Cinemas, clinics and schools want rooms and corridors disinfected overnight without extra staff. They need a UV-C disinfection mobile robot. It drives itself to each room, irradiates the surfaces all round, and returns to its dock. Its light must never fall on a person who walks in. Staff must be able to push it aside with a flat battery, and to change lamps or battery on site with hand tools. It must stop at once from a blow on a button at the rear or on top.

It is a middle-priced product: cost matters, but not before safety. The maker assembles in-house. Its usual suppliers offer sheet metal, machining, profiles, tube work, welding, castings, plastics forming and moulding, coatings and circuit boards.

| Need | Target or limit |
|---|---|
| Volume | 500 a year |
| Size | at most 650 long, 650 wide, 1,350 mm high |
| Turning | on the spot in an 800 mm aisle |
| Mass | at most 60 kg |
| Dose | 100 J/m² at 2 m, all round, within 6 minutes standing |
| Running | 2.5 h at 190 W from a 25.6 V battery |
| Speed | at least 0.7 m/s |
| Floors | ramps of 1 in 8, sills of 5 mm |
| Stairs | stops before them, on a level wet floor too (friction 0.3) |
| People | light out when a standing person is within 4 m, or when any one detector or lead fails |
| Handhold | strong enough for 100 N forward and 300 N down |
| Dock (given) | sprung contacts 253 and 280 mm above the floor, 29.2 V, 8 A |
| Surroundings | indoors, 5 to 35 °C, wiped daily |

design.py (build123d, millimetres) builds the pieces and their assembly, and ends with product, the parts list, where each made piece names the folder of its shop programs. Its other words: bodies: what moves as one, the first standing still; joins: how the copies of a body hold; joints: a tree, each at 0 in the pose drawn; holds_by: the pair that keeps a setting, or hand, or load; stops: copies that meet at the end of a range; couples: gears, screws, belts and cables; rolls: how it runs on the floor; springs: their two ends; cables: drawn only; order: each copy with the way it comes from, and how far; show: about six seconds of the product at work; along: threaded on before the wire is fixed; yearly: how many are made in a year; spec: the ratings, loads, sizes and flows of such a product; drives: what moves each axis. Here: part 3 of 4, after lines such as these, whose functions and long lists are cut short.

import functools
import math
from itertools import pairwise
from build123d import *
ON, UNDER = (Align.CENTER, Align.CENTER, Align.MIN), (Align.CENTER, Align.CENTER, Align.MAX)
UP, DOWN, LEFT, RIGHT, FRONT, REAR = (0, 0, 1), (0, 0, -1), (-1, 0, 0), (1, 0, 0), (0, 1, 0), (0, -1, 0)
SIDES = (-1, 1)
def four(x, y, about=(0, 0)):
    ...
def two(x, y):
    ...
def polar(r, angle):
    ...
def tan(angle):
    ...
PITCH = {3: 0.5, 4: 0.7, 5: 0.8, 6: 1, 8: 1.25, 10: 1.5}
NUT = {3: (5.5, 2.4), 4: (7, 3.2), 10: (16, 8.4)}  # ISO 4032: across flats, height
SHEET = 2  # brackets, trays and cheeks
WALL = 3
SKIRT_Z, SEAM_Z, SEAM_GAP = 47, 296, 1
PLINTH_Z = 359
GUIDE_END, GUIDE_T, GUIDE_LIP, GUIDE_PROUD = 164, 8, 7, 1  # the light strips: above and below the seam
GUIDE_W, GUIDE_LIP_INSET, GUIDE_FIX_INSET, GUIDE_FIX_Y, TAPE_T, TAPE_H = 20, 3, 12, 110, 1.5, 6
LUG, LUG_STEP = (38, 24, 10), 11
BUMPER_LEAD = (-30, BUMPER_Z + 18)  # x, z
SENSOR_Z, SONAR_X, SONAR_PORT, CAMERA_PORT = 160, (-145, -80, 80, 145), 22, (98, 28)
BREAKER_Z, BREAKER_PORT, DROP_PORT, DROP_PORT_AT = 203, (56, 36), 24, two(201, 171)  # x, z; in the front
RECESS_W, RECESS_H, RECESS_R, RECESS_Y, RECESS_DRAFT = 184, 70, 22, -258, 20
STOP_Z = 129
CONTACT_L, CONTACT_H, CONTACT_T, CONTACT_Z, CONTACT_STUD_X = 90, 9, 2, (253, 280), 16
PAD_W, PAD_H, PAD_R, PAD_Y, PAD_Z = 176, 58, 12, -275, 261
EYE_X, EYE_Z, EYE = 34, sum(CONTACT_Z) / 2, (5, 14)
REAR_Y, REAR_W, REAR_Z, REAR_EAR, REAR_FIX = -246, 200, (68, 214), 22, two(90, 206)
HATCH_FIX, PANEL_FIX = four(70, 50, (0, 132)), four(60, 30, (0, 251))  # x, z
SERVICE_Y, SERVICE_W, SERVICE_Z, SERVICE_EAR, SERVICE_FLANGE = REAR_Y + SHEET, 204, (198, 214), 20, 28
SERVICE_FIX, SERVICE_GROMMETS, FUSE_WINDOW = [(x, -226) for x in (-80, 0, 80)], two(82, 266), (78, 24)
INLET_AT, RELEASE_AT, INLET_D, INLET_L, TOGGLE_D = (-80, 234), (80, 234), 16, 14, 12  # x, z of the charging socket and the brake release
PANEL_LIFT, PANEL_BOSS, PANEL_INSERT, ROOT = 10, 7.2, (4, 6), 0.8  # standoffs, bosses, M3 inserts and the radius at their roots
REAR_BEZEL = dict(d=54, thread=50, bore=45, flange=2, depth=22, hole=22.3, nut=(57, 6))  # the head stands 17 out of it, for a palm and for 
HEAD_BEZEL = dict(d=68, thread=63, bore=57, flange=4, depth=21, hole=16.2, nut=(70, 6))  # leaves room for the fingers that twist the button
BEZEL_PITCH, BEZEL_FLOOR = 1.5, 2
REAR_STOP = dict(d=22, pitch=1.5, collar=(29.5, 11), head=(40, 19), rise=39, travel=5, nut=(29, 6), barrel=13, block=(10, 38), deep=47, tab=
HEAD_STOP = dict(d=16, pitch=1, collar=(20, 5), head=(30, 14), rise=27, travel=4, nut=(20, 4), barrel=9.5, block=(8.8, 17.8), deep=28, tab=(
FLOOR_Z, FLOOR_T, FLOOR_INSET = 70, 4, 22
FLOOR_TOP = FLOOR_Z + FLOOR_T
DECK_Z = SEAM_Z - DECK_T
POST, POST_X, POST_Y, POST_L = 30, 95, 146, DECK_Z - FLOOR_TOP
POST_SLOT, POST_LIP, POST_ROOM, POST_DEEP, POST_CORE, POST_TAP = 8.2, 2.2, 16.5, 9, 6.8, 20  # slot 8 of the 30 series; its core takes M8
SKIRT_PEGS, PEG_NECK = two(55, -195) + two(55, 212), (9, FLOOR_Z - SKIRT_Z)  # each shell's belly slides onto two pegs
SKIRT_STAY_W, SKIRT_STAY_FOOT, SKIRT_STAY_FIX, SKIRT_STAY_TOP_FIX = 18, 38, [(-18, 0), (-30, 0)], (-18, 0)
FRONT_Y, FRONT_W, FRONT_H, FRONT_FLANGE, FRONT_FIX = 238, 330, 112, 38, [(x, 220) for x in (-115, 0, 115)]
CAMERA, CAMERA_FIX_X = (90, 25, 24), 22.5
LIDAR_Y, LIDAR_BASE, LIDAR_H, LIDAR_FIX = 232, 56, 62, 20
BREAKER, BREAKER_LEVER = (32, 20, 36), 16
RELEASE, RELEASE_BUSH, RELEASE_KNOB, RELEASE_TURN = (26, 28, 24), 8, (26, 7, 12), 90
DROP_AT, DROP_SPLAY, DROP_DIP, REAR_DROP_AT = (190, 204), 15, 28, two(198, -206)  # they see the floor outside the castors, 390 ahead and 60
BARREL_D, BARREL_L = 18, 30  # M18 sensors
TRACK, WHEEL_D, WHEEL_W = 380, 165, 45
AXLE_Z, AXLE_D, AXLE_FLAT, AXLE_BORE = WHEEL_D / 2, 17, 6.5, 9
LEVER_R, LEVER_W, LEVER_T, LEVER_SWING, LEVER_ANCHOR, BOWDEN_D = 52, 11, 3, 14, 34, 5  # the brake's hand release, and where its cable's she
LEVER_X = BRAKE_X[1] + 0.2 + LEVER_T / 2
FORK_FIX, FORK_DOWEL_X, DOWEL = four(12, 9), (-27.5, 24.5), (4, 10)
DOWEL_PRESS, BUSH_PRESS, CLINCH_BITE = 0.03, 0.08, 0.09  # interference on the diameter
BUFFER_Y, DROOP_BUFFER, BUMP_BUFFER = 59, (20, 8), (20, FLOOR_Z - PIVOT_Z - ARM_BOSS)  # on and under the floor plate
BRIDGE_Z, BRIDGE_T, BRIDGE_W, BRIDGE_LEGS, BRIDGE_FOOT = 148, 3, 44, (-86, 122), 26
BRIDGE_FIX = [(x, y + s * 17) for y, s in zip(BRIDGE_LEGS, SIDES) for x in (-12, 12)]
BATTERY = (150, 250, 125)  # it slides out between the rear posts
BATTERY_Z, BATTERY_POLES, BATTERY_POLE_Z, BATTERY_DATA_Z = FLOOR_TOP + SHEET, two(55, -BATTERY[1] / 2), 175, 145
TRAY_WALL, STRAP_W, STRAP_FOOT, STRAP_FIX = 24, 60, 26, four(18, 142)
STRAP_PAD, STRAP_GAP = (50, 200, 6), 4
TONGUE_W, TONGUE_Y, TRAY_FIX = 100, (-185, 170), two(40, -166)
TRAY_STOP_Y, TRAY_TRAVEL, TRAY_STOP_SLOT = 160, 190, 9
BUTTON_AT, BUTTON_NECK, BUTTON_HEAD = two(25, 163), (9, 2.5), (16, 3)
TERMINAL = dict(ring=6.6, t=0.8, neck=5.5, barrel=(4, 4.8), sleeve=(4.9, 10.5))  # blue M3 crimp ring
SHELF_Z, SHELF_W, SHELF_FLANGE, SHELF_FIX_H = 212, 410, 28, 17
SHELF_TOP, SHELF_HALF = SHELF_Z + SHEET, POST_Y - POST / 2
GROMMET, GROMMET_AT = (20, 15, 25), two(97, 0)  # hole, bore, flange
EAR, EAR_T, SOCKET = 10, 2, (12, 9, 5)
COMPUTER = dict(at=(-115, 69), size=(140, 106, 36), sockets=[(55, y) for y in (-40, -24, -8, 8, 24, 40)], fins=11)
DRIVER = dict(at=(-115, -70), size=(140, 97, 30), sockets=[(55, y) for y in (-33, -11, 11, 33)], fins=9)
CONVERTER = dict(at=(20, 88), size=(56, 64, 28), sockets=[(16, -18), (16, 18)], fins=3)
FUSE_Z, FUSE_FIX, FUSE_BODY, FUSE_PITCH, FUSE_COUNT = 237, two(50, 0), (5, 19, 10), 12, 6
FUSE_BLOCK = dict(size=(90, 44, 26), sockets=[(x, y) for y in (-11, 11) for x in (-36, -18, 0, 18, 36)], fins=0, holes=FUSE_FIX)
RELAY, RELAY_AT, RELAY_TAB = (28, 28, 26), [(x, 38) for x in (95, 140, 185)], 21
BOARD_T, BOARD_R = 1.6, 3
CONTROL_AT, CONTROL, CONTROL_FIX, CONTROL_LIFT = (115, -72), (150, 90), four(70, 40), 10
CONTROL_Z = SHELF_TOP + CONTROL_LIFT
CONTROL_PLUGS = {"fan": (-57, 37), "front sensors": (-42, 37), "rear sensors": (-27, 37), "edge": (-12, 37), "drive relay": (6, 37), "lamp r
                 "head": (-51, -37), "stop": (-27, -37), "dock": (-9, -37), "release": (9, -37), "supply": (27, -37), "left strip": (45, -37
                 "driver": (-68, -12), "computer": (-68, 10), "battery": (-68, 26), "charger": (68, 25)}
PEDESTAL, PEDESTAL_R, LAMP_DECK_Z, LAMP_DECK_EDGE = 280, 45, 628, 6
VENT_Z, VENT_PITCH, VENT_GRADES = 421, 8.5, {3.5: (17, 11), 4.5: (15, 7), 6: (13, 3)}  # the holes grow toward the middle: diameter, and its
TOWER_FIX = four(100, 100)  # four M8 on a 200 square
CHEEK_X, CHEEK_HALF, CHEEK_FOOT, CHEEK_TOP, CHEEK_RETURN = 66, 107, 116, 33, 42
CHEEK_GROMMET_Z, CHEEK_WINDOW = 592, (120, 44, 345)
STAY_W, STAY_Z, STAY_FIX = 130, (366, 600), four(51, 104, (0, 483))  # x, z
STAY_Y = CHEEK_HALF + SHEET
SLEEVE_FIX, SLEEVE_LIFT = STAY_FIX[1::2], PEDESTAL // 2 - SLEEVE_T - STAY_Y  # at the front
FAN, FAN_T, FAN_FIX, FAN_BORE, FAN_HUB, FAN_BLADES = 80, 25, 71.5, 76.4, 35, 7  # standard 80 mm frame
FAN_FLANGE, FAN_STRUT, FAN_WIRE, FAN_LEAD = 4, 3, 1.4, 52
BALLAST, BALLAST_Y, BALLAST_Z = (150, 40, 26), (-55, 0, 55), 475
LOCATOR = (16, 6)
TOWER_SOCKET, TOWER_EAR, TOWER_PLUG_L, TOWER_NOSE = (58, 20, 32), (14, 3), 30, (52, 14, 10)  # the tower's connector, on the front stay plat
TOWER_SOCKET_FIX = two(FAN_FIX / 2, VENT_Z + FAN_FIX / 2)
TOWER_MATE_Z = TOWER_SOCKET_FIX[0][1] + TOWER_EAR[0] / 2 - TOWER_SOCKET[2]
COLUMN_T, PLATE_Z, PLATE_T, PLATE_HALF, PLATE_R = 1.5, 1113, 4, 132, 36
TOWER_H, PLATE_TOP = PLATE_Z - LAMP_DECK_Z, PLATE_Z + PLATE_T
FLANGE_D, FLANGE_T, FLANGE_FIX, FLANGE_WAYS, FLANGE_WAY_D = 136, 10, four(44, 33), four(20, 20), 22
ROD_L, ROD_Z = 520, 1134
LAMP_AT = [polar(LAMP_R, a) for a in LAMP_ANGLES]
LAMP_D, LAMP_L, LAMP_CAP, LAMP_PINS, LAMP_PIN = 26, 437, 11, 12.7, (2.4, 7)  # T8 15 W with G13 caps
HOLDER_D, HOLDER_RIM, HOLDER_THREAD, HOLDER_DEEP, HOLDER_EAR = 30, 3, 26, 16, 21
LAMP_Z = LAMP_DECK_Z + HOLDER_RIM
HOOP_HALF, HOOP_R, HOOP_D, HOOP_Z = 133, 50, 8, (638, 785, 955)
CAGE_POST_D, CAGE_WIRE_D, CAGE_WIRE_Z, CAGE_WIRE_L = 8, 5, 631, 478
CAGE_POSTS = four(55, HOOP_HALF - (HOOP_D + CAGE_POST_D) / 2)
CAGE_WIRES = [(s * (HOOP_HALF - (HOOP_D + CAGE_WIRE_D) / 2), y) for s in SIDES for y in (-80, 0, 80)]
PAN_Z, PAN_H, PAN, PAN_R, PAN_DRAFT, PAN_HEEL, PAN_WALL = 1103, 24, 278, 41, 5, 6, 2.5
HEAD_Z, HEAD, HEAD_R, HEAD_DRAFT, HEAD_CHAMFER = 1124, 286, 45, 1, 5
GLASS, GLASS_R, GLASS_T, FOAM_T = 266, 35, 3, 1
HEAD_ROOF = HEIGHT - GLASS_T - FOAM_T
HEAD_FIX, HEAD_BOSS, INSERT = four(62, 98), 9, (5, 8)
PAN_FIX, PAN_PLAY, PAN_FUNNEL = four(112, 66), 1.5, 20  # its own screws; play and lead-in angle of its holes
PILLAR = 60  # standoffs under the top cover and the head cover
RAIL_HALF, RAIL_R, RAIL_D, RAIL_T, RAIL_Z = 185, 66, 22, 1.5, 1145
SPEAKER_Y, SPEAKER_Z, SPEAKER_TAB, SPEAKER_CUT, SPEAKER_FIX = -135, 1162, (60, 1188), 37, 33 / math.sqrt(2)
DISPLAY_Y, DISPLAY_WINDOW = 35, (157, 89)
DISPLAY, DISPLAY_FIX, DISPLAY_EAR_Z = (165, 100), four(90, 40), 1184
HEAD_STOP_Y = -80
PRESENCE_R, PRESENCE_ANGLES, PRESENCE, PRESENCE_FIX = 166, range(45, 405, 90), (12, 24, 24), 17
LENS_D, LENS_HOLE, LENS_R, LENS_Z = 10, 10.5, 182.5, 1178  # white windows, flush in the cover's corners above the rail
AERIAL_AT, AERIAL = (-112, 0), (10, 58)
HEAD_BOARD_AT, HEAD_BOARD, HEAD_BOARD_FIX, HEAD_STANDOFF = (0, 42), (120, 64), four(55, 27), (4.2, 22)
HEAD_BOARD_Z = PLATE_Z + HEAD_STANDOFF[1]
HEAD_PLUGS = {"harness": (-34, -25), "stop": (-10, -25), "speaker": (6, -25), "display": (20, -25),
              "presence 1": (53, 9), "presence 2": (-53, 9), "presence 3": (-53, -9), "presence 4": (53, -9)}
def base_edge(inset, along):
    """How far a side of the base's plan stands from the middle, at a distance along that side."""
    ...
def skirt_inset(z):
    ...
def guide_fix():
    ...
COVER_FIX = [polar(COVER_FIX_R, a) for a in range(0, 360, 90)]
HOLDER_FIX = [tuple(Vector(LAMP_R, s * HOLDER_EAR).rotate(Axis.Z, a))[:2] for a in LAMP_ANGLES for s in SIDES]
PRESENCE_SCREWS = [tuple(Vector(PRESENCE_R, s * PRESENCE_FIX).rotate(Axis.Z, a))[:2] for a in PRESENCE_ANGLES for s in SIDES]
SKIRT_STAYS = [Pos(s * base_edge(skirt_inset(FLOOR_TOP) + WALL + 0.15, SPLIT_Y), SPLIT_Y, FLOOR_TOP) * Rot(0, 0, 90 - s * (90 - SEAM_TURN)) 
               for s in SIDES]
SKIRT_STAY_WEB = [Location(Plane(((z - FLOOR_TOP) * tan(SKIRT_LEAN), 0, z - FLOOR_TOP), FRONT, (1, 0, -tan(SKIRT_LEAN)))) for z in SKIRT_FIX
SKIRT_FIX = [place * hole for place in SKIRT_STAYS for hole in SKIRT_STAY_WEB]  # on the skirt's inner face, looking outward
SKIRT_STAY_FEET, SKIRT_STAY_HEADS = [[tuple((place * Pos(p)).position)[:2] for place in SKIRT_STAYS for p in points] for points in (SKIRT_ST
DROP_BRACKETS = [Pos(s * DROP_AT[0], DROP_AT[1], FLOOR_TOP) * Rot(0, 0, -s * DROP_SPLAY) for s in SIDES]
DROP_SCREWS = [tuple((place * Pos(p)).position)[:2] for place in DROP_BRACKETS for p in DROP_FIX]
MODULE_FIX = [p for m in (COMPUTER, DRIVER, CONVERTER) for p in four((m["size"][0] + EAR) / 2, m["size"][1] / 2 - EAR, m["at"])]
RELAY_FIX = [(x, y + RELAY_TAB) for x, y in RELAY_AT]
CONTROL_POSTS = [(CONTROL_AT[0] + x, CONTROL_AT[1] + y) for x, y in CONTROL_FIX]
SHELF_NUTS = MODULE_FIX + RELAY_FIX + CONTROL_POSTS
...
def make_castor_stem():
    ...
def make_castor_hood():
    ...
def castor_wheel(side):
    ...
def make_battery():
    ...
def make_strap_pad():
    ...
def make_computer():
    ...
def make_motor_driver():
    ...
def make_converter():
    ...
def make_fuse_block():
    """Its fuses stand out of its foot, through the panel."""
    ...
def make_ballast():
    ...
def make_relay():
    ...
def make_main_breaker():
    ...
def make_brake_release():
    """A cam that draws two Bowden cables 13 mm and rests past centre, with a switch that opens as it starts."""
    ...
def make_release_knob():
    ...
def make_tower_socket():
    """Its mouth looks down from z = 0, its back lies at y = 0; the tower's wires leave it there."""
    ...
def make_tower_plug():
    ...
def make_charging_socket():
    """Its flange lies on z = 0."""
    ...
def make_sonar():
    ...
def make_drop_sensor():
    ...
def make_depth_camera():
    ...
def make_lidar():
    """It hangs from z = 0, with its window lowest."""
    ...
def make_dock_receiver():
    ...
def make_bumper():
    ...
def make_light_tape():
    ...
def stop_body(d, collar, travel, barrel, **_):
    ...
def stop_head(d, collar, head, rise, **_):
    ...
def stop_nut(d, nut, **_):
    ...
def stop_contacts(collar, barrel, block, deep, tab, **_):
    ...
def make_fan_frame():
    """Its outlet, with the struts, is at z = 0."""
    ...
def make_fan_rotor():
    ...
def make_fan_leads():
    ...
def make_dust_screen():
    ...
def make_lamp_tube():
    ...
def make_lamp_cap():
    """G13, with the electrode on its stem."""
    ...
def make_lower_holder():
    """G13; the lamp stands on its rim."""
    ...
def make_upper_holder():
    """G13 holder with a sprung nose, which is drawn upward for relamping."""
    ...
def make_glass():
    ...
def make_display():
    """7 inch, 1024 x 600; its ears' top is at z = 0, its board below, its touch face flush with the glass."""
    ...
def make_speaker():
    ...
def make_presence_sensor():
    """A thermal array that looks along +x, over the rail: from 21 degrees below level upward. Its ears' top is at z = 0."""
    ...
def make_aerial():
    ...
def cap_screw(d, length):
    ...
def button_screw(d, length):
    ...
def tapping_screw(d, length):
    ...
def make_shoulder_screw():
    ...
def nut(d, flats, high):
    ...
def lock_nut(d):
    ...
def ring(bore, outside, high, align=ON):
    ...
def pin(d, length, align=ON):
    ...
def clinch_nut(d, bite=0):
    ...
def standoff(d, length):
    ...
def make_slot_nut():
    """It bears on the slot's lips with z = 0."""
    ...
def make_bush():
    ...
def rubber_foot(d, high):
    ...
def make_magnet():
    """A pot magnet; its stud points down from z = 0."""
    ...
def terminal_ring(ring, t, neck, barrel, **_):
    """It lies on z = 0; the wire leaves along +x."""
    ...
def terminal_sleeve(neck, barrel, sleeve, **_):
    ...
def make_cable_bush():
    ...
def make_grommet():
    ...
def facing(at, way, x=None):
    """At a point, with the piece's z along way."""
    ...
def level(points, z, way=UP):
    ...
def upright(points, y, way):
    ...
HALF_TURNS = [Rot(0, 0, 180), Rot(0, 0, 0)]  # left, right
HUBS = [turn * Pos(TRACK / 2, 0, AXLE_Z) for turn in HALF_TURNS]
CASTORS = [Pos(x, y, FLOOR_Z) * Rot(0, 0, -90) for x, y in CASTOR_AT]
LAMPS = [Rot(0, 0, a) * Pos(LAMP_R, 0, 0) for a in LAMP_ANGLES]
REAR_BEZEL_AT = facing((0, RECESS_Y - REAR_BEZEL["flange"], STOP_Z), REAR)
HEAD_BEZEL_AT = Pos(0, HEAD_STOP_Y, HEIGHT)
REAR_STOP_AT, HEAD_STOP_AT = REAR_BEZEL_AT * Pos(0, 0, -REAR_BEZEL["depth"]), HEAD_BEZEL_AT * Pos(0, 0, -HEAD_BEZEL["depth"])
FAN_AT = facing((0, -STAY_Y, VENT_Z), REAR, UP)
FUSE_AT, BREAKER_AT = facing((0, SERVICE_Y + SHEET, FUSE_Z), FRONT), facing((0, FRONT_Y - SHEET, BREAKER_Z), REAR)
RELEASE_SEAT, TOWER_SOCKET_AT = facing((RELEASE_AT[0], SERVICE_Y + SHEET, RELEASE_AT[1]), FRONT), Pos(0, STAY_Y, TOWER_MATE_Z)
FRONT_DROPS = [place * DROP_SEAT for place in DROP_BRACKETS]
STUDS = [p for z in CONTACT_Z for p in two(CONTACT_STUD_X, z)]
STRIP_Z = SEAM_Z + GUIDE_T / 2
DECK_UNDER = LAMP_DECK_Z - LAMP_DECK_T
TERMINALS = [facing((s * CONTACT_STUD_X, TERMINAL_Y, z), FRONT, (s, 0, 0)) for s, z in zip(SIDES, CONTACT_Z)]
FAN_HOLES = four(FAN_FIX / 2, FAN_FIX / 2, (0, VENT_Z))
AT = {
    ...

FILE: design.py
    "Bridge screw": level(at_arms(BRIDGE_FIX), FLOOR_TOP + BRIDGE_T),
    "Droop buffer": level(at_arms([(0, BUFFER_Y)]), FLOOR_TOP, DOWN),
    "Bump buffer": level(at_arms([(0, BUFFER_Y)]), FLOOR_Z),
    "Strap stud": level(STRAP_FIX, FLOOR_TOP),
    "Strap nut": level(STRAP_FIX, BATTERY_Z + SHEET),
    "Tray button": level(BUTTON_AT, FLOOR_TOP),
    "Button screw": level(BUTTON_AT, FLOOR_TOP + BUTTON_NECK[1] + BUTTON_HEAD[1]),
    "Tray screw": level(TRAY_FIX, BATTERY_Z),
    "Sensor bracket": DROP_BRACKETS,
    "Drop sensor": FRONT_DROPS + level(REAR_DROP_AT, FLOOR_Z, DOWN),
    "Sonar": upright([(x, SENSOR_Z) for x in SONAR_X], FRONT_Y, FRONT),
    "Sensor nut": upright([(x, SENSOR_Z) for x in SONAR_X], FRONT_Y - SHEET, REAR) + [place * facing((0, 0, -SHEET), DOWN) for place in FRONT_DROPS]
    + [Pos(x, y, FLOOR_TOP) * Rot(0, 0, 30) for x, y in REAR_DROP_AT],
    "Breaker nut": upright([(0, BREAKER_Z)], FRONT_Y, FRONT) + upright([RELEASE_AT], SERVICE_Y, REAR),
    "Camera screw": upright(two(CAMERA_FIX_X, SENSOR_Z), FRONT_Y - SHEET, REAR),
    "Front screw": level(FRONT_FIX + DROP_SCREWS, FLOOR_TOP + SHEET),
    "Post": level(four(POST_X, POST_Y), FLOOR_TOP),
    "Post foot screw": level(four(POST_X, POST_Y), FLOOR_Z, DOWN),
    "Post head screw": level(four(POST_X, POST_Y), SEAM_Z),
    "Slot nut": [p for s in SIDES for p in upright(two(POST_X, SHELF_Z + SHELF_FIX_H), s * (SHELF_HALF + POST_LIP), (0, -s, 0))],
    "Shelf screw": [p for s in SIDES for p in upright(two(POST_X, SHELF_Z + SHELF_FIX_H), s * (SHELF_HALF - SHEET), (0, -s, 0))],
    "Grommet": level(GROMMET_AT, SHELF_TOP) + [facing((s * CHEEK_X, 0, CHEEK_GROMMET_Z), (s, 0, 0)) for s in SIDES] + upright(SERVICE_GROMMETS, SERVICE_Y, REAR),
    "Shelf nut": level(SHELF_NUTS, SHELF_Z, DOWN),
    "Relay": level(RELAY_AT, SHELF_TOP),
    "Module screw": level(MODULE_FIX + RELAY_FIX, SHELF_TOP + EAR_T),
    "Control standoff": level(CONTROL_POSTS, SHELF_TOP),
    "Control screw": level(CONTROL_POSTS, CONTROL_Z + BOARD_T),
    "Deck nut": level(TOWER_FIX, DECK_Z, DOWN),
    "Service screw": level(SERVICE_FIX, DECK_Z - SHEET, DOWN),
    "Fuse block nut": [FUSE_AT * facing((x, y, -SHEET), DOWN) for x, y in FUSE_FIX],
    "Fuse block screw": [FUSE_AT * Pos(x, y, EAR_T) for x, y in FUSE_FIX],
    "Magnet": upright(PANEL_FIX, REAR_Y - PANEL_LIFT, FRONT),
    "Lidar screw": level(LIDAR_SCREWS, SEAM_Z),
    "Skirt peg": level(SKIRT_PEGS, FLOOR_Z, DOWN),
    "Peg screw": level(SKIRT_PEGS, SKIRT_Z - BUTTON_HEAD[1], DOWN),
    "Skirt stay": SKIRT_STAYS,
    "Skirt nut": [place * p for place in SKIRT_STAYS for p in level(SKIRT_STAY_FIX, SHEET) + level([SKIRT_STAY_TOP_FIX], POST_L - SHEET, DOWN)],
    "Skirt lug": [place * hole * turn for place, turn in zip(SKIRT_STAYS, HALF_TURNS) for hole in SKIRT_STAY_WEB],
    "Lug insert": [place * facing((0, 0, -LUG[2]), DOWN) for place in SKIRT_FIX],
    "Skirt stay screw": level(SKIRT_STAY_FEET, FLOOR_Z, DOWN) + level(SKIRT_STAY_HEADS, SEAM_Z),
    "Skirt screw": [place * Pos(0, 0, WALL + 0.13) for place in SKIRT_FIX],
    "Contact strip": upright([(0, z) for z in CONTACT_Z], PAD_Y, REAR),
    "Contact stud": upright(STUDS, PAD_Y - CONTACT_T, FRONT),
    "Contact washer": upright(STUDS, PAD_Y + WALL, FRONT),
    "Contact nut": upright(STUDS, PAD_Y + WALL + 0.5, FRONT),
    "Terminal nut": [place * Pos(0, 0, TERMINAL["t"]) for place in TERMINALS],
    "Panel insert": upright(HATCH_FIX + PANEL_FIX, REAR_Y - PANEL_LIFT, FRONT),
    "Panel standoff": upright(HATCH_FIX, REAR_Y - PANEL_LIFT, FRONT),
    "Panel screw": upright(HATCH_FIX, REAR_Y + SHEET, FRONT),
    "Bracket nut": upright(REAR_FIX, SERVICE_Y + SHEET, FRONT),
    "Bracket screw": upright(REAR_FIX, REAR_Y, REAR),
    "Light tape": [Pos(0, 0, STRIP_Z) * Rot(0, 180, 0), Pos(0, 0, STRIP_Z)],
    "Guide screw": level([p for x, y in guide_fix() for p in two(x, y)], SEAM_Z + GUIDE_T),
    "Pillar": level(COVER_FIX, SEAM_Z) + level(HEAD_FIX, PLATE_TOP + PILLAR, DOWN),
    "Sleeve locator": level(COVER_FIX, PLINTH_Z),
    "Cover screw": level(COVER_FIX, PLINTH_Z + LOCATOR[1]),
    "Cheek": [Pos(0, 0, SEAM_Z) * turn for turn in HALF_TURNS],
    "Stay plate": [turn * facing((0, -CHEEK_HALF, VENT_Z), REAR) for turn in HALF_TURNS[::-1]],
    "Stay nut": [p for s in SIDES for p in upright(STAY_FIX, s * (CHEEK_HALF - SHEET), (0, -s, 0))],
    "Stay screw": upright(STAY_FIX, -STAY_Y, REAR) + upright(STAY_FIX[::2], STAY_Y, FRONT),
    "Sleeve standoff": upright(SLEEVE_FIX, STAY_Y, FRONT),
    "Sleeve screw": upright(SLEEVE_FIX, PEDESTAL / 2, FRONT),
    "Fan screw": upright(FAN_HOLES, -CHEEK_HALF, FRONT),
    "Fan nut": upright(FAN_HOLES, -STAY_Y - FAN_FLANGE, REAR),
    "Socket screw": upright(TOWER_SOCKET_FIX, STAY_Y + TOWER_EAR[1], FRONT),
    "Socket nut": upright(TOWER_SOCKET_FIX, CHEEK_HALF, REAR),
    "Ballast nut": [facing((s * (CHEEK_X - SHEET), y, z), (-s, 0, 0)) for s in SIDES for y, z in BALLAST_FIX],
    "Ballast": [facing((s * CHEEK_X, y, BALLAST_Z), (s, 0, 0), UP) for s in SIDES for y in BALLAST_Y],
    "Ballast screw": [facing((s * (CHEEK_X + EAR_T), y, z), (s, 0, 0)) for s in SIDES for y, z in BALLAST_FIX],
    "Tower bolt": level(TOWER_FIX, SEAM_Z + SHEET),
    "Flange nut": level(FLANGE_FIX, DECK_UNDER - SHEET, DOWN) + level(FLANGE_FIX, PLATE_TOP),
    "Flange screw": level(FLANGE_FIX, LAMP_DECK_Z + FLANGE_T) + level(FLANGE_FIX, PLATE_Z - FLANGE_T, DOWN),
    "Column flange": [Pos(0, 0, LAMP_DECK_Z), facing((0, 0, PLATE_Z), DOWN)],
    "Cable bush": level(FLANGE_WAYS, LAMP_DECK_Z + FLANGE_T) + level(FLANGE_WAYS, PLATE_TOP),
    "Rod nut": [facing((0, 0, LAMP_DECK_Z), DOWN), Pos(0, 0, LAMP_DECK_Z + FLANGE_T)],
    "Cage hoop": [Pos(0, 0, z) for z in HOOP_Z],
    "Cage post": level(CAGE_POSTS, LAMP_DECK_Z),
    "Cage wire": level(CAGE_WIRES, CAGE_WIRE_Z),
    "Cage foot screw": level(CAGE_POSTS, DECK_UNDER, DOWN),
    "Cage head screw": level(CAGE_POSTS, PLATE_TOP),
    "Lower holder": [Pos(0, 0, LAMP_DECK_Z) * p for p in LAMPS],
    "Holder nut": level(LAMP_AT, DECK_UNDER, DOWN),
    "Lamp tube": [Pos(0, 0, LAMP_Z) * p for p in LAMPS],
    "Lamp cap": [Pos(0, 0, LAMP_Z) * p * end for p in LAMPS for end in (Pos(0, 0, 0), facing((0, 0, LAMP_L), DOWN))],
    "Upper holder": [Pos(0, 0, PLATE_TOP) * p for p in LAMPS],
    "Holder screw": level(HOLDER_FIX, PLATE_TOP + HOLDER_RIM),
    "Speaker screw": upright(two(SPEAKER_FIX, SPEAKER_Z), SPEAKER_Y - 1, REAR),
    "Presence sensor": [Rot(0, 0, a) * Pos(PRESENCE_R, 0, DISPLAY_EAR_Z) for a in PRESENCE_ANGLES],
    "Presence screw": level(PRESENCE_SCREWS, DISPLAY_EAR_Z - EAR_T, DOWN),
    "Head tray screw": level(PAN_FIX, PLATE_TOP),
    "Head standoff": level(HEAD_BOARD_POSTS, PLATE_Z),
    "Head board screw": level(HEAD_BOARD_POSTS, HEAD_BOARD_Z + BOARD_T),
    "Insert": level(HEAD_FIX, PLATE_TOP + PILLAR, DOWN),
    "Display screw": level([(x, DISPLAY_Y + y) for x, y in DISPLAY_FIX], DISPLAY_EAR_Z - 1.5, DOWN),
    "Head screw": level(HEAD_FIX, PAN_Z, DOWN),
}


def placed(places, piece):
    return [place * piece for place in (AT[places] if isinstance(places, str) else places)]


if __name__ == "__main__":
    assembly = Compound(children=[
        Pos(0, 0, FLOOR_Z) * make_floor_plate(),  # Floor plate-1
        *placed("Castor stem", make_castor_stem()),  # Castor stem
        *placed("Castor hood", make_castor_hood()),  # Castor hood
        *placed(CASTORS, castor_wheel(1)),  # Castor left wheel
        *placed(CASTORS, castor_wheel(-1)),  # Castor right wheel
        *placed("Castor nut", nut(10, *NUT[10])),  # Castor nut
        *placed("Pivot fork", make_pivot_fork()),  # Pivot fork
        *placed("Fork dowel", pin(*DOWEL)),  # Fork dowel
        *placed("Fork screw", cap_screw(5, 12)),  # Fork screw
        *placed("Pivot screw", make_shoulder_screw()),  # Pivot screw
        *placed("Swing arm", make_swing_arm()),  # Swing arm
        *placed("Pivot bush", make_bush()),  # Pivot bush
        *placed("Axle cap", make_axle_cap()),  # Axle cap
        *placed("Axle screw", cap_screw(8, 30)),  # Axle screw
        *placed(HUBS, make_hub_axle()),  # Hub axle
        *placed(HUBS, make_hub_stator()),  # Hub stator
        *placed(HUBS, make_hub_winding()),  # Hub winding
        *placed(HUBS, make_hub_encoder()),  # Hub encoder
        *placed("Hub ring", make_hub_inner_ring()),  # Hub bearing inner ring
        *placed("Hub ring", make_hub_outer_ring()),  # Hub bearing outer ring
        *placed(HUBS, make_hub_magnets()),  # Hub magnets
        *placed(HUBS, make_hub_yoke()),  # Hub yoke
        *placed(HUBS, make_hub_shell()),  # Hub shell
        *placed(HUBS, make_hub_cover()),  # Hub cover
        *placed(HUBS, make_tyre()),  # Tyre
        *placed(HUBS, make_hub_brake()),  # Hub brake
        *placed(HUBS, make_hub_brake_disc()),  # Hub brake disc
        *placed(HUBS, make_hub_brake_lever()),  # Hub brake lever
        *placed("Spring", make_spring()),  # Spring
        *placed("Spring bridge", make_spring_bridge()),  # Spring bridge
        *placed("Spring seat", make_spring_seat()),  # Spring seat
        *placed("Seat screw", cap_screw(4, 12)),  # Seat screw
        *placed("Bridge screw", cap_screw(4, 8)),  # Bridge screw
        *placed("Droop buffer", rubber_foot(*DROOP_BUFFER)),  # Droop buffer
        *placed("Bump buffer", rubber_foot(*BUMP_BUFFER)),  # Bump buffer
        Pos(0, 0, FLOOR_TOP) * make_battery_tray(),  # Battery tray-1
        Pos(0, 0, BATTERY_Z) * make_battery(),  # Battery-1
        Pos(0, 0, BATTERY_Z + BATTERY[2] + STRAP_GAP) * make_strap_pad(),  # Strap pad-1
        Pos(0, 0, BATTERY_Z) * make_battery_strap(),  # Battery strap-1
        *placed("Strap stud", pin(4, 10)),  # Strap stud
        *placed("Strap nut", lock_nut(4)),  # Strap nut
        *placed("Tray button", make_tray_button()),  # Tray button
        *placed("Button screw", cap_screw(4, 10)),  # Button screw
        *placed("Tray screw", button_screw(4, 6)),  # Tray screw
        Pos(0, TRAY_STOP_Y, BATTERY_Z) * clinch_nut(4),  # Tray stop nut-1
        facing((0, TRAY_STOP_Y, FLOOR_TOP), DOWN) * cap_screw(4, 8),  # Tray stop screw-1
        BREAKER_AT * make_main_breaker(),  # Main breaker-1
        *placed("Breaker nut", nut(TOGGLE_D, 15, 2.5)),  # Breaker nut
        *placed("Sensor bracket", make_sensor_bracket()),  # Sensor bracket
        *placed("Drop sensor", make_drop_sensor()),  # Drop sensor
        Pos(0, FRONT_Y, FLOOR_TOP) * make_front_bracket(),  # Front bracket-1
        *placed("Sonar", make_sonar()),  # Sonar
        *placed("Sensor nut", nut(BARREL_D, 24, 4)),  # Sensor nut
        facing((0, FRONT_Y, SENSOR_Z), FRONT) * make_depth_camera(),  # Depth camera-1
        *placed("Camera screw", button_screw(3, 6)),  # Camera screw
        *placed("Front screw", button_screw(4, 6)),  # Front screw
        *placed("Post", make_post()),  # Post
        *placed("Post foot screw", cap_screw(8, 20)),  # Post foot screw
        *placed("Post head screw", cap_screw(8, 20)),  # Post head screw
        Pos(0, 0, SHELF_Z) * make_shelf(),  # Shelf-1
        *placed("Slot nut", make_slot_nut()),  # Slot nut
        *placed("Shelf screw", button_screw(6, 10)),  # Shelf screw
        *placed("Shelf nut", clinch_nut(3)),  # Shelf nut
        *placed("Grommet", make_grommet()),  # Grommet
        Pos(*COMPUTER["at"], SHELF_TOP) * make_computer(),  # Computer-1
        Pos(*DRIVER["at"], SHELF_TOP) * make_motor_driver(),  # Motor driver-1
        Pos(*CONVERTER["at"], SHELF_TOP) * make_converter(),  # Converter-1
        *placed("Relay", make_relay()),  # Relay
        *placed("Module screw", button_screw(3, 6)),  # Module screw
        *placed("Control standoff", standoff(3, CONTROL_LIFT)),  # Control standoff
        Pos(*CONTROL_AT, CONTROL_Z) * make_control_board(),  # Control board-1
        *placed("Control screw", button_screw(3, 6)),  # Control screw
        Pos(0, 0, DECK_Z) * make_upper_deck(),  # Upper deck-1
        *placed("Deck nut", clinch_nut(8, CLINCH_BITE)),  # Deck nut
        Pos(0, SERVICE_Y, DECK_Z) * make_service_plate(),  # Service plate-1
        *placed("Service screw", button_screw(4, 8)),  # Service screw
        FUSE_AT * make_fuse_block(),  # Fuse block-1
        *placed("Fuse block nut", clinch_nut(3)),  # Fuse block nut
        *placed("Fuse block screw", button_screw(3, 6)),  # Fuse block screw
        *placed(upright([INLET_AT], SERVICE_Y, REAR), make_charging_socket()),  # Charging socket
        *placed(upright([INLET_AT], SERVICE_Y + SHEET, FRONT), nut(INLET_D, 19, 3)),  # Charging socket nut
        RELEASE_SEAT * make_brake_release(),  # Brake release-1
        RELEASE_SEAT * make_release_knob(),  # Release knob-1
        *placed("Magnet", make_magnet()),  # Magnet
        Pos(0, LIDAR_Y, DECK_Z) * make_lidar(),  # Lidar-1
        *placed("Lidar screw", button_screw(3, 10)),  # Lidar screw
        *placed("Skirt peg", make_skirt_peg()),  # Skirt peg
        *placed("Peg screw", button_screw(4, 30)),  # Peg screw
        *placed("Skirt stay", make_skirt_stay()),  # Skirt stay
        *placed("Skirt nut", clinch_nut(4)),  # Skirt nut
        *placed("Skirt stay screw", button_screw(4, 10)),  # Skirt stay screw
        make_skirt(),  # Skirt-1
        *placed("Skirt lug", make_skirt_lug()),  # Skirt lug
        *placed("Lug insert", ring(4, *INSERT, UNDER)),  # Lug insert
        make_front_skirt(),  # Front skirt-1
        *placed("Skirt screw", button_screw(4, 12)),  # Skirt screw
        make_bumper(),  # Bumper-1
        make_hatch(),  # Hatch-1
        make_charge_panel(),  # Charge panel-1
        *placed("Contact strip", make_contact_strip()),  # Contact strip
        *placed("Contact stud", pin(3, 12)),  # Contact stud
        *placed("Contact washer", ring(3.2, 7, 0.5)),  # Contact washer
        *placed("Contact nut", nut(3, *NUT[3])),  # Contact nut
        *placed(TERMINALS, terminal_ring(**TERMINAL)),  # Terminal ring
        *placed(TERMINALS, terminal_sleeve(**TERMINAL)),  # Terminal sleeve
        *placed("Terminal nut", nut(3, *NUT[3])),  # Terminal nut
        facing((0, PAD_Y + WALL, EYE_Z), REAR) * make_dock_receiver(),  # Dock receiver-1
        REAR_BEZEL_AT * make_rear_bezel(),  # Rear bezel-1
        facing((0, RECESS_Y + WALL, STOP_Z), FRONT) * nut(REAR_BEZEL["thread"], *REAR_BEZEL["nut"]),  # Rear bezel nut-1
        REAR_STOP_AT * stop_body(**REAR_STOP),  # Rear stop body-1
        REAR_STOP_AT * stop_head(**REAR_STOP),  # Rear stop head-1
        REAR_STOP_AT * stop_nut(**REAR_STOP),  # Rear stop nut-1
        REAR_STOP_AT * stop_contacts(**REAR_STOP),  # Rear stop contacts-1
        facing((0, SERVICE_Y, 0), REAR) * make_rear_bracket(),  # Rear bracket-1
        *placed("Panel insert", ring(3, *PANEL_INSERT, UNDER)),  # Panel insert
        *placed("Panel standoff", standoff(3, PANEL_LIFT)),  # Panel standoff
        *placed("Panel screw", button_screw(3, 6)),  # Panel screw
        *placed("Bracket nut", clinch_nut(4)),  # Bracket nut
        *placed("Bracket screw", button_screw(4, 10)),  # Bracket screw
        Pos(0, 0, SEAM_Z) * make_left_light_guide(),  # Left light guide-1
        Pos(0, 0, SEAM_Z) * make_right_light_guide(),  # Right light guide-1
        *placed("Light tape", make_light_tape()),  # Light tape
        *placed("Guide screw", button_screw(3, 12)),  # Guide screw
        *placed("Pillar", standoff(4, PILLAR)),  # Pillar
        make_top_cover(),  # Top cover-1
        *placed("Sleeve locator", make_sleeve_locator()),  # Sleeve locator
        *placed("Cover screw", button_screw(4, 16)),  # Cover screw
        *placed("Cheek", make_cheek()),  # Cheek
        *placed("Stay plate", make_stay_plate()),  # Stay plate
        *placed("Stay nut", clinch_nut(4)),  # Stay nut
        *placed("Stay screw", button_screw(4, 8)),  # Stay screw
        FAN_AT * make_fan_frame(),  # Fan frame-1
        FAN_AT * make_fan_rotor(),  # Fan rotor-1
        FAN_AT * make_fan_leads(),  # Fan leads-1
        *placed("Fan screw", button_screw(4, 12)),  # Fan screw
        *placed("Fan nut", lock_nut(4)),  # Fan nut
        facing((0, -STAY_Y - FAN_T, VENT_Z), REAR) * make_dust_screen(),  # Dust screen-1
        TOWER_SOCKET_AT * make_tower_socket(),  # Tower socket-1
        TOWER_SOCKET_AT * make_tower_plug(),  # Tower plug-1
        *placed("Socket screw", button_screw(4, 12)),  # Socket screw
        *placed("Socket nut", lock_nut(4)),  # Socket nut
        *placed("Ballast nut", clinch_nut(3)),  # Ballast nut
        *placed("Ballast", make_ballast()),  # Ballast
        *placed("Ballast screw", button_screw(3, 6)),  # Ballast screw
        *placed("Tower bolt", cap_screw(8, 16)),  # Tower bolt
        Pos(0, 0, PLINTH_Z) * make_sleeve(),  # Sleeve-1
        *placed("Sleeve standoff", standoff(4, SLEEVE_LIFT)),  # Sleeve standoff
        *placed("Sleeve screw", button_screw(4, 8)),  # Sleeve screw
        Pos(0, 0, LAMP_DECK_Z) * make_lamp_deck(),  # Lamp deck-1
        *placed("Lower holder", make_lower_holder()),  # Lower holder
        *placed("Holder nut", nut(HOLDER_THREAD, 30, 5)),  # Holder nut
        *placed("Column flange", make_column_flange()),  # Column flange
        *placed("Flange nut", clinch_nut(6)),  # Flange nut
        *placed("Flange screw", cap_screw(6, 20)),  # Flange screw
        *placed("Cable bush", make_cable_bush()),  # Cable bush
        Pos(0, 0, ROD_Z) * pin(10, ROD_L, UNDER),  # Tie rod-1
        *placed("Rod nut", nut(10, *NUT[10])),  # Rod nut

        Pos(0, 0, PLATE_TOP) * ring(10.5, 20, 2),  # Rod washer-1
        Pos(0, 0, PLATE_TOP + 2) * lock_nut(10),  # Rod lock nut-1
        Pos(0, 0, LAMP_DECK_Z) * make_reflector(),  # Reflector-1
        *placed("Cage hoop", make_cage_hoop()),  # Cage hoop
        *placed("Cage post", make_cage_post()),  # Cage post
        *placed("Cage wire", make_cage_wire()),  # Cage wire
        *placed("Cage foot screw", cap_screw(4, 12)),  # Cage foot screw
        *placed("Cage head screw", cap_screw(4, 12)),  # Cage head screw
        *placed("Lamp tube", make_lamp_tube()),  # Lamp tube
        *placed("Lamp cap", make_lamp_cap()),  # Lamp cap
        *placed("Upper holder", make_upper_holder()),  # Upper holder
        *placed("Holder screw", button_screw(3, 8)),  # Holder screw
        Pos(0, 0, PAN_Z) * make_head_tray(),  # Head tray-1
        *placed("Head tray screw", tapping_screw(2.9, 9.5)),  # Head tray screw
        Pos(0, 0, PLATE_Z) * make_upper_plate(),  # Upper plate-1
        Pos(0, 0, RAIL_Z) * make_hand_rail(),  # Hand rail-1
        facing((0, SPEAKER_Y, SPEAKER_Z), REAR) * make_speaker(),  # Speaker-1
        *placed("Speaker screw", button_screw(3, 6)),  # Speaker screw
        *placed("Presence sensor", make_presence_sensor()),  # Presence sensor
        *placed("Presence screw", tapping_screw(2.9, 9.5)),  # Presence screw
        Pos(*AERIAL_AT, PLATE_TOP) * make_aerial(),  # Aerial-1
        *placed("Head standoff", ring(3, *HEAD_STANDOFF)),  # Head standoff
        Pos(*HEAD_BOARD_AT, HEAD_BOARD_Z) * make_head_board(),  # Head board-1
        *placed("Head board screw", button_screw(3, 6)),  # Head board screw
        Pos(0, 0, HEAD_Z) * make_head_cover(),  # Head cover-1
        *placed("Insert", ring(4, *INSERT, UNDER)),  # Insert
        Pos(0, DISPLAY_Y, DISPLAY_EAR_Z) * make_display(),  # Display-1
        *placed("Display screw", tapping_screw(2.9, 9.5)),  # Display screw
        HEAD_BEZEL_AT * make_head_bezel(),  # Head bezel-1
        facing((0, HEAD_STOP_Y, HEAD_ROOF - WALL), DOWN) * nut(HEAD_BEZEL["thread"], *HEAD_BEZEL["nut"]),  # Head bezel nut-1
        HEAD_STOP_AT * stop_body(**HEAD_STOP),  # Head stop body-1
        HEAD_STOP_AT * stop_head(**HEAD_STOP),  # Head stop head-1
        HEAD_STOP_AT * stop_nut(**HEAD_STOP),  # Head stop nut-1
        HEAD_STOP_AT * stop_contacts(**HEAD_STOP),  # Head stop contacts-1
        Pos(0, 0, HEAD_ROOF) * make_glass_tape(),  # Glass tape-1
        Pos(0, 0, HEAD_ROOF + FOAM_T) * make_glass(),  # Glass-1
        *placed("Head screw", button_screw(4, 20)),  # Head screw
    ])


# ---------------------------------------------------------------- wiring

BEND, BOWDEN_BEND = 3.6, 7  # bend radii, in cable diameters
RED, BLACK, GREY, BLUE, SILICONE = "red plastic", "black plastic", "grey plastic", "blue plastic", "white rubber"


def end(at, way):
    """Where a cable is plugged in, and the way in which it leaves."""
    return Vector(at), Vector(way)


def sockets(unit):
    return [end((unit["at"][0] + x, unit["at"][1] + y, SHELF_TOP + unit["size"][2] + SOCKET[2]), UP) for x, y in unit["sockets"]]


def plugs(places, at, z):
    return {name: end((at[0] + x, at[1] + y, z + BOARD_T), UP) for name, (x, y) in places.items()}


def cable(d, finish, start, moves, finish_at, arm=None, bend=BEND):
    """From one end by straight moves ("z268 x95,y38": up to z = 268, then aslant) to the other, with round bends."""
    corners, (last, way) = [start[0]], finish_at
    for move in moves.split():
        to = {word[0]: float(word[1:]) for word in move.split(",")}
        corners.append(Vector([to.get(axis, value) for axis, value in zip("xyz", corners[-1])]))
    corners += [last + way * (corners[-1] - last).dot(way), last]
    corners = [corners[0], *[b for a, b in pairwise(corners) if (b - a).length > 1]]
    ways = [(b - a).normalized() for a, b in pairwise(corners)]
    points = [(corners[0], ways[0])]
    for corner, (u, v) in zip(corners[1:], pairwise(ways)):
        half = u.get_angle(v) / 2
        if half > 1:
            leg, bulge = bend * d * tan(half), bend * d * (1 / polar(1, half)[0] - 1)
            points += [(corner - u * leg, u), (corner + (v - u).normalized() * bulge, (u + v).normalized()), (corner + v * leg, v)]
    points.append((last, ways[-1]))
    points = [points[0], *[b for a, b in pairwise(points) if (b[0] - a[0]).length > 0.2]]
    through = [["frame", tuple(p), tuple(u)] for p, u in points]
    if arm:  # its first bend rides on the arm, and the second hangs free
        through = [[arm, *p[1:]] for p in through[:3]] + through[6:]
    return {"d": d, "finish": finish, "through": through}


def bowden(hand, side, moves, finish_at):
    """From a brake's lever through its anchor to the release cam; its first and last bends hang free."""
    tip, anchor = [(side * (TRACK / 2 + LEVER_X), -y, AXLE_Z + LEVER_R) for y in (LEVER_W / 2, LEVER_ANCHOR)]
    run = cable(BOWDEN_D, BLACK, end(anchor, REAR), moves, finish_at, bend=BOWDEN_BEND)
    return {**run, "through": [[f"{hand} brake lever", tip, REAR], [f"{hand} arm", anchor, REAR], *run["through"][3:-3], ["knob", *run["through"][-1][1:]]]}


MINUS, PLUS = [end((x, y - 10, BATTERY_POLE_Z), REAR) for x, y in BATTERY_POLES]
BATTERY_DATA = end((BATTERY_POLES[1][0], BATTERY_POLES[1][1] - SOCKET[2], BATTERY_DATA_Z), REAR)
MAIN = [end((s * 9, FRONT_Y - SHEET - BREAKER[2], BREAKER_Z), REAR) for s in SIDES]
FUSE = [end((FUSE_AT * Pos(x, y, FUSE_BLOCK["size"][2] + SOCKET[2])).position, FRONT) for x, y in FUSE_BLOCK["sockets"]]
INLET_END, INLET_PILOT = [end((INLET_AT[0] + x, SERVICE_Y + INLET_L, INLET_AT[1]), FRONT) for x in (0, 5)]
RELEASE_END = end((RELEASE_SEAT * Pos(RELEASE[0] / 2, 0, RELEASE[2] / 2)).position, RIGHT)
CAM = [end((RELEASE_AT[0] + x, SERVICE_Y + SHEET + RELEASE[2], RELEASE_AT[1]), FRONT) for x in (-2.6, 2.6)]
TOWER_IN = {name: end((9 * k, STAY_Y + 6, TOWER_MATE_Z - TOWER_PLUG_L), DOWN) for k, name in enumerate(("aerial", "display", "fan", "head", "lamps"), -2)}
TOWER_OUT = {name: end((10 * k - 25, STAY_Y, TOWER_MATE_Z + 10), REAR) for k, name in enumerate(("left", "display", "aerial", "fan", "head", "right"))}
PC, SERVO, DC = sockets(COMPUTER), sockets(DRIVER), sockets(CONVERTER)
FEED, LOAD, COIL = [[end((x + dx, y + dy, SHELF_TOP + RELAY[2] + SOCKET[2]), UP) for x, y in RELAY_AT] for dx, dy in ((6, 7), (-7, 7), (6, -7))]
BASE_PLUG, HEAD_PLUG = plugs(CONTROL_PLUGS, CONTROL_AT, CONTROL_Z), plugs(HEAD_PLUGS, HEAD_BOARD_AT, HEAD_BOARD_Z)
MOTOR = [end((s * (TRACK / 2 + AXLE_END), 0, AXLE_Z), (-s, 0, 0)) for s in SIDES]
SONAR_IN, SONAR_OUT = [[end((x + s * 4, FRONT_Y - BARREL_L, SENSOR_Z), REAR) for x in SONAR_X] for s in (1, -1)]
DROP_IN, DROP_OUT = [[end((place * Pos(s * 4, 0, -BARREL_L)).position, -Plane(place).z_dir) for place in AT["Drop sensor"]] for s in (1, -1)]
EDGE = end((BUMPER_LEAD[0], base_edge(skirt_inset(BUMPER_LEAD[1]), BUMPER_LEAD[0]), BUMPER_LEAD[1]), REAR)
CAMERA_END, LIDAR_END = end((0, FRONT_Y, SENSOR_Z), REAR), end((0, LIDAR_Y - LIDAR_BASE / 2, DECK_Z - 17), REAR)
REAR_STOP_END, DOCK_END = end((REAR_STOP_AT * Pos(5, 0, -REAR_STOP["deep"])).position, FRONT), end((0, PAD_Y + WALL + 7, EYE_Z), FRONT)
CONTACT = [end((place * Pos(TERMINAL["neck"] + 4, 0, TERMINAL["barrel"][0] / 2)).position, (s, 0, 0)) for s, place in zip(SIDES, TERMINALS)]
TAPE = [end((s * base_edge(GUIDE_W + TAPE_T, 50), -50, STRIP_Z), (-s, 0, 0)) for s in SIDES]
FAN_END = end((FAN_AT * Pos(0, -FAN_LEAD, FAN_STRUT - 1)).position, RIGHT)
BALLAST_IN, BALLAST_ON, BALLAST_LOW, BALLAST_HIGH = [
    [end((s * (CHEEK_X + BALLAST[2] + SOCKET[2]), y, BALLAST_Z + k * (BALLAST[0] / 2 - EAR) + dz), (s, 0, 0)) for s in SIDES for y in BALLAST_Y]
    for k, dz in ((-1, -3), (-1, 3), (1, 3), (1, -3))]
LOWER, UPPER = [[end((x, y, z), way) for x, y in LAMP_AT] for z, way in ((LAMP_DECK_Z - HOLDER_DEEP, DOWN), (PLATE_TOP + HOLDER_RIM, UP))]
PRESENCE_END = [end((*polar(PRESENCE_R - PRESENCE[0] / 2, a), LENS_Z - 9), (*polar(-1, a), 0)) for a in PRESENCE_ANGLES]
HEAD_STOP_END = [end((HEAD_STOP_AT * Pos(s * 4.4, 6.7, -HEAD_STOP["deep"] - HEAD_STOP["tab"][2])).position, DOWN) for s in SIDES]
HEAD_STOP_PLUG = [end(HEAD_PLUG["stop"][0] + (s * 2.5, 0, 0), UP) for s in SIDES]
SPEAKER_END, AERIAL_END = end((15, SPEAKER_Y + 13, SPEAKER_Z), RIGHT), end((AERIAL_AT[0] + AERIAL[0] / 2, AERIAL_AT[1], PLATE_TOP + 6), RIGHT)
DISPLAY_END = [end((s * 20, DISPLAY_Y - 30, DISPLAY_EAR_Z - 6), REAR) for s in SIDES]

CABLES = [
    # Battery, 25.6 V, 30 A: single cores of 6 mm2 through the main breaker to the fuse block
    cable(5, RED, PLUS, "y-154 z248 x9 y178", MAIN[1]),
    cable(5, RED, MAIN[0], "y178 z282 x-74 y-172 x-36", FUSE[5]),
    cable(5, BLACK, MINUS, "y-164 z226", FUSE[7]),
    # Drive rail, 20 A fuse: two cores of 2 mm2 through the drive relay to the servo driver; phases, Hall sensors, encoder and brake of each hub in one cable
    cable(5, BLACK, FUSE[4], "y-190 x120 z284 y-10 x101,y18", FEED[0]),
    cable(5, BLACK, LOAD[0], "z270 x-22 y8,z262 y-59,z267", SERVO[2]),
    cable(6, BLACK, MOTOR[0], "x-91.5 y-82 z165 x-97,y0 z273", SERVO[3], "left arm"),
    cable(6, BLACK, MOTOR[1], "x91.5 y-82 z165 x97,y0 z273 x-60", SERVO[1], "right arm"),
    # Lamp rail, 10 A fuse, 4.5 A: two cores through the lamp relay to the three ballasts on each cheek, and a third that enables them
    cable(4, BLACK, FUSE[3], "y-182 x146 z280", FEED[1]),
    cable(4, BLACK, LOAD[1], "z273 x18,y66 z326 y115", TOWER_IN["lamps"]),
    cable(4, BLACK, TOWER_OUT["left"], "y70 z345 y24 x-114 y54", BALLAST_IN[2]),
    cable(4, BLACK, TOWER_OUT["right"], "y70 z345 y24 x114 y54", BALLAST_IN[5]),
    cable(4, BLACK, BALLAST_ON[2], "x-114", BALLAST_IN[1]),
    cable(4, BLACK, BALLAST_ON[1], "x-114", BALLAST_IN[0]),
    cable(4, BLACK, BALLAST_ON[5], "x114", BALLAST_IN[4]),
    cable(4, BLACK, BALLAST_ON[4], "x114", BALLAST_IN[3]),
    # Each ballast's two leads to the lamp's lower holder, and two through the reflector to its upper holder
    cable(3, SILICONE, BALLAST_LOW[0], "x-114 y-78 z600 y-50", LOWER[3]),
    cable(3, SILICONE, BALLAST_LOW[2], "x-114 y78 z600 y50", LOWER[2]),
    cable(3, SILICONE, BALLAST_LOW[3], "x114 y-78 z600 y-50", LOWER[5]),
    cable(3, SILICONE, BALLAST_LOW[5], "x114 y78 z600 y50", LOWER[0]),
    cable(3, SILICONE, BALLAST_LOW[1], "x-114 z587.5 x0", LOWER[1]),
    cable(3, SILICONE, BALLAST_LOW[4], "x114 z587.5 x0", LOWER[4]),
    cable(3, SILICONE, BALLAST_HIGH[0], "x-114 z592 y-4.5 x-52 x-20,y14 z1134 y-50", UPPER[3]),
    cable(3, SILICONE, BALLAST_HIGH[1], "x-120 z596.5 x-52 x-15,y23 z1125 y84 z1149", UPPER[1]),
    cable(3, SILICONE, BALLAST_HIGH[2], "x-114 z592 y4.5 x-52 x-25,y23 z1125 x-87 z1149", UPPER[2]),
    cable(3, SILICONE, BALLAST_HIGH[3], "x114 z592 y-4.5 x52 x20,y14 z1134 y-50", UPPER[5]),
    cable(3, SILICONE, BALLAST_HIGH[4], "x120 z596.5 x52 x15,y23 z1131 x23,y-100 z1155", UPPER[4]),
    cable(3, SILICONE, BALLAST_HIGH[5], "x114 z592 y4.5 x52 x25,y23 z1125 x87 z1149", UPPER[0]),
    # Charging, 10 A fuse, 8 A: the upper contact is dead until the control board finds the dock's voltage on it and closes the charge relay
    cable(3, RED, FUSE[2], "y-198 z286 x191", FEED[2]),
    cable(3, RED, CONTACT[1], "x38 x82,z266 y-218 x140 y70 x178", LOAD[2]),
    cable(3, BLACK, CONTACT[0], "x-38 x-82,z262 y-198 z286 x-36", FUSE[0]),
    # The charging socket has its own 10 A fuse and no relay; the charger's plug grounds its third pole, which holds the drive off. The BMS reports charge and current.
    cable(4, BLACK, INLET_END, "y-172 z264 x-48 z226", FUSE[6]),
    cable(3, GREY, INLET_PILOT, "y-205 z277 x183 y-150 y-100,z250 y-47", BASE_PLUG["charger"]),
    cable(3, BLUE, BATTERY_DATA, "y-145 x70,z170 z250 y-46", BASE_PLUG["battery"]),
    # Computer rail, 12 V 5 A from the converter, 5 A fuse: the computer feeds and reads lidar, camera and aerial, and talks to the display and the control board
    cable(4, BLACK, FUSE[1], "y50 z280 y106", DC[1]),
    cable(4, BLACK, DC[0], "z270 x-42", PC[3]),
    cable(4, BLUE, PC[5], "z274", LIDAR_END),
    cable(4, BLUE, PC[4], "z273 y192 z160", CAMERA_END),
    cable(4, BLUE, PC[0], "z285 x-9 z255 y-12 z326 y115", TOWER_IN["display"]),
    cable(4, BLUE, TOWER_OUT["display"], "y40 x-24,y-20,z520 z1161", DISPLAY_END[0]),
    cable(3, GREY, PC[1], "z276 x-18 y4 z326 y115", TOWER_IN["aerial"]),
    cable(3, GREY, TOWER_OUT["aerial"], "y40 x-16,y-16,z520 z1143 x-90", AERIAL_END),
    cable(3, BLUE, PC[2], "z286 y-62", BASE_PLUG["computer"]),
    # Control rail, 25.6 V, 5 A fuse: the control board's MOSFETs switch the relay coils, fan, light tapes and brakes; it reads back the drive and lamp rails
    cable(3, BLACK, FUSE[9], "y-174 z250 x142", BASE_PLUG["supply"]),
    cable(3, GREY, BASE_PLUG["drive relay"], "z258 x78 y31", COIL[0]),
    cable(3, GREY, BASE_PLUG["lamp relay"], "z258", COIL[1]),
    cable(3, GREY, BASE_PLUG["charge relay"], "z264 x146 y31", COIL[2]),
    cable(3, BLACK, BASE_PLUG["fan"], "z282 y10 x0 z326 y115", TOWER_IN["fan"]),
    cable(3, BLACK, FAN_END, "x84 z345 y-30 x5 y70", TOWER_OUT["fan"]),
    cable(3, BLACK, BASE_PLUG["left strip"], "z258 y-50 x-150", TAPE[0]),
    cable(3, BLACK, BASE_PLUG["right strip"], "z276 y-50", TAPE[1]),
    cable(4, BLUE, BASE_PLUG["driver"], "z280 y-132 x-60", SERVO[0]),
    # Its inputs: safety edge, dock receiver, the sonars on an RS-485 line, and the drop sensors' contacts in two loops, front and rear
    cable(3, GREY, BASE_PLUG["edge"], "z246 y-14 x118,y6 y180 z100 x-30", EDGE),
    cable(3, GREY, DOCK_END, "y-254 x-80,z270 y-214 x130 y-109", BASE_PLUG["dock"]),
    cable(3, GREY, BASE_PLUG["rear sensors"], "z244 y-100 x148 y-206", DROP_IN[3]),
    cable(3, GREY, DROP_OUT[3], "z218", DROP_IN[2]),
    cable(3, GREY, DROP_IN[1], "x186,y174,z209 x210,y155,z200 y38 z252 x73", BASE_PLUG["front sensors"]),
    cable(3, GREY, SONAR_IN[3], "y160 z217", DROP_OUT[1]),
    cable(3, GREY, SONAR_OUT[3], "y192", SONAR_IN[2]),
    cable(3, GREY, SONAR_OUT[2], "y186", SONAR_IN[1]),
    cable(3, GREY, SONAR_OUT[1], "y192", SONAR_IN[0]),
    cable(3, GREY, SONAR_OUT[0], "y160 z217", DROP_IN[0]),
    # Both stop buttons lie in series, on two channels. The brake release opens channel A, and draws both brakes open by hand, without current.
    bowden("left", -1, "y-166 x-120,z237 x77.4,z234", CAM[0]),
    bowden("right", 1, "y-181 x82.6,z234", CAM[1]),
    cable(3, GREY, BASE_PLUG["release"], "z258 y-230 z234", RELEASE_END),
    cable(4, GREY, BASE_PLUG["stop"], "z272 x5 y-150", REAR_STOP_END),
    cable(5, GREY, BASE_PLUG["head"], "z270 y-12 x9 z326 y115", TOWER_IN["head"]),
    cable(5, GREY, TOWER_OUT["head"], "y40 x20,y-20,z520 z1131 x-18 z1170", HEAD_PLUG["harness"]),
    *[cable(3, GREY, plug, "z1152 y-52 z1125", tabs) for plug, tabs in zip(HEAD_STOP_PLUG, HEAD_STOP_END)],
    # Head board, 5 V and 12 V: the presence sensors' contacts lie in series, so a person, a dead sensor or a broken lead puts the lamps out without the computer
    # Each contact has 1 kohm behind it; a comparator on the control board keeps the lamps on only at 3.5 to 4.5 kohm, so a short puts them out too
    cable(3, GREY, HEAD_PLUG["presence 1"], "z1169 x90 y90", PRESENCE_END[0]),
    cable(3, GREY, HEAD_PLUG["presence 2"], "z1169 x-90 y90", PRESENCE_END[1]),
    cable(3, GREY, HEAD_PLUG["presence 3"], "z1169 x-90 y-90", PRESENCE_END[2]),
    cable(3, GREY, HEAD_PLUG["presence 4"], "z1169 x90 y-90", PRESENCE_END[3]),
    cable(3, BLACK, HEAD_PLUG["speaker"], "z1162 x30", SPEAKER_END),
    cable(3, BLACK, HEAD_PLUG["display"], "z1155 y-12", DISPLAY_END[1]),
]


# ---------------------------------------------------------------- the product


def made(material, finish, **more):
    return {"material": material, "finish": finish, **more}


def bought(name, material, finish, grams, *threads, **more):
    return {"bought": name, "material": material, "finish": finish, "grams": grams, **({"threads": list(threads)} if threads else {}), **more}


def thread(male, d, pitch, z0, z1, at=(0, 0)):
    return {"male": male, "d": d, "pitch": pitch, "from": [*at, z0], "to": [*at, z1]}


def panel_nut(d, pitch, high, material="nickel brass", finish="nickel", grams=4):
    return bought(f"lock nut M{d} x {pitch}", material, finish, grams, thread(False, d, pitch, 0, high))


def hex_standoff(d, length):
    name = f"male-female hexagon standoff M{d} x {length} + {2 * d}, {1.5 * d + 1:g} across flats, brass"
    return bought(name, "brass", "brass", round(0.0236 * d * d * length, 1), thread(True, d, PITCH[d], -1.5 * PITCH[d], -2 * d), thread(False, d, PITCH[d], length, length - 2 * d))


def stop_button(place, stop, *grams):
    name = f"emergency stop button {stop['d']} mm, {stop['head'][0]} mm head, twist release, 2 NC"
    return {f"{place} stop body": bought(name, "pa6", "black plastic", grams[0], thread(True, stop["d"], stop["pitch"], -stop["barrel"], -0.5)),
            f"{place} stop head": bought(name, "pa6", "#b3141c plastic", grams[1]),
            f"{place} stop nut": bought(name, "pa6", "grey plastic", grams[2], thread(False, stop["d"], stop["pitch"], -BEZEL_FLOOR - stop["nut"][1], -BEZEL_FLOOR)),
            f"{place} stop contacts": bought(name, "pa6", "grey plastic", grams[3])}


def each(name, first=1, last=None):
    return [f"{name}-{k}" for k in range(first, (last or len(AT[name])) + 1)]


def of_side(name, k):
    """The copies of a piece on the left (1) or the right (2)."""
    count = len(AT[name]) // 2
    return each(name, count * (k - 1) + 1, count * k)


def put(copies, way=None, travel=30):
    copies = [copies] if isinstance(copies, str) else copies
    return {"put": copies, **({"from": list(way), "travel": travel} if way else {})}


def group(name, way, travel, *steps):
    return [{"group": name, "steps": list(steps)}, put(f"@{name}", way, travel)]


S235, DC01, AL_SHEET, AL_BAR = "mild steel S235", "steel DC01", "aluminium 5052-H32", "aluminium 6061-T6"
WHITE, WHITE_PAINT, FRAME_PAINT = "#f2f3f5 plastic", "#f2f3f5 paint", "dark grey paint"
HUB = "hub motor 6.5 inch, brushless direct drive, 24 V 150 W, 5 N m, with Hall sensors, 1024-line encoder and spring-applied brake 5 N m, 24 V 10 W, with hand release"
CASTOR, LAMP = "twin-wheel castor 60, M10 x 15, 50 kg", "UV-C lamp T8 15 W, 254 nm, G13"
AXIAL_FAN, CRIMP_RING = "axial fan 80 x 80 x 25, 24 V, 64 m3/h", "crimp ring terminal M3, blue, 1.5-2.5 mm2"
RELEASE_CAM = "panel-mount quarter-turn cable release for two Bowden cables, 13 mm, locks past centre, with switch"
TOWER_CONNECTOR = "latching connector with keyed shell, 4 power, 20 signal and 1 coaxial contact"
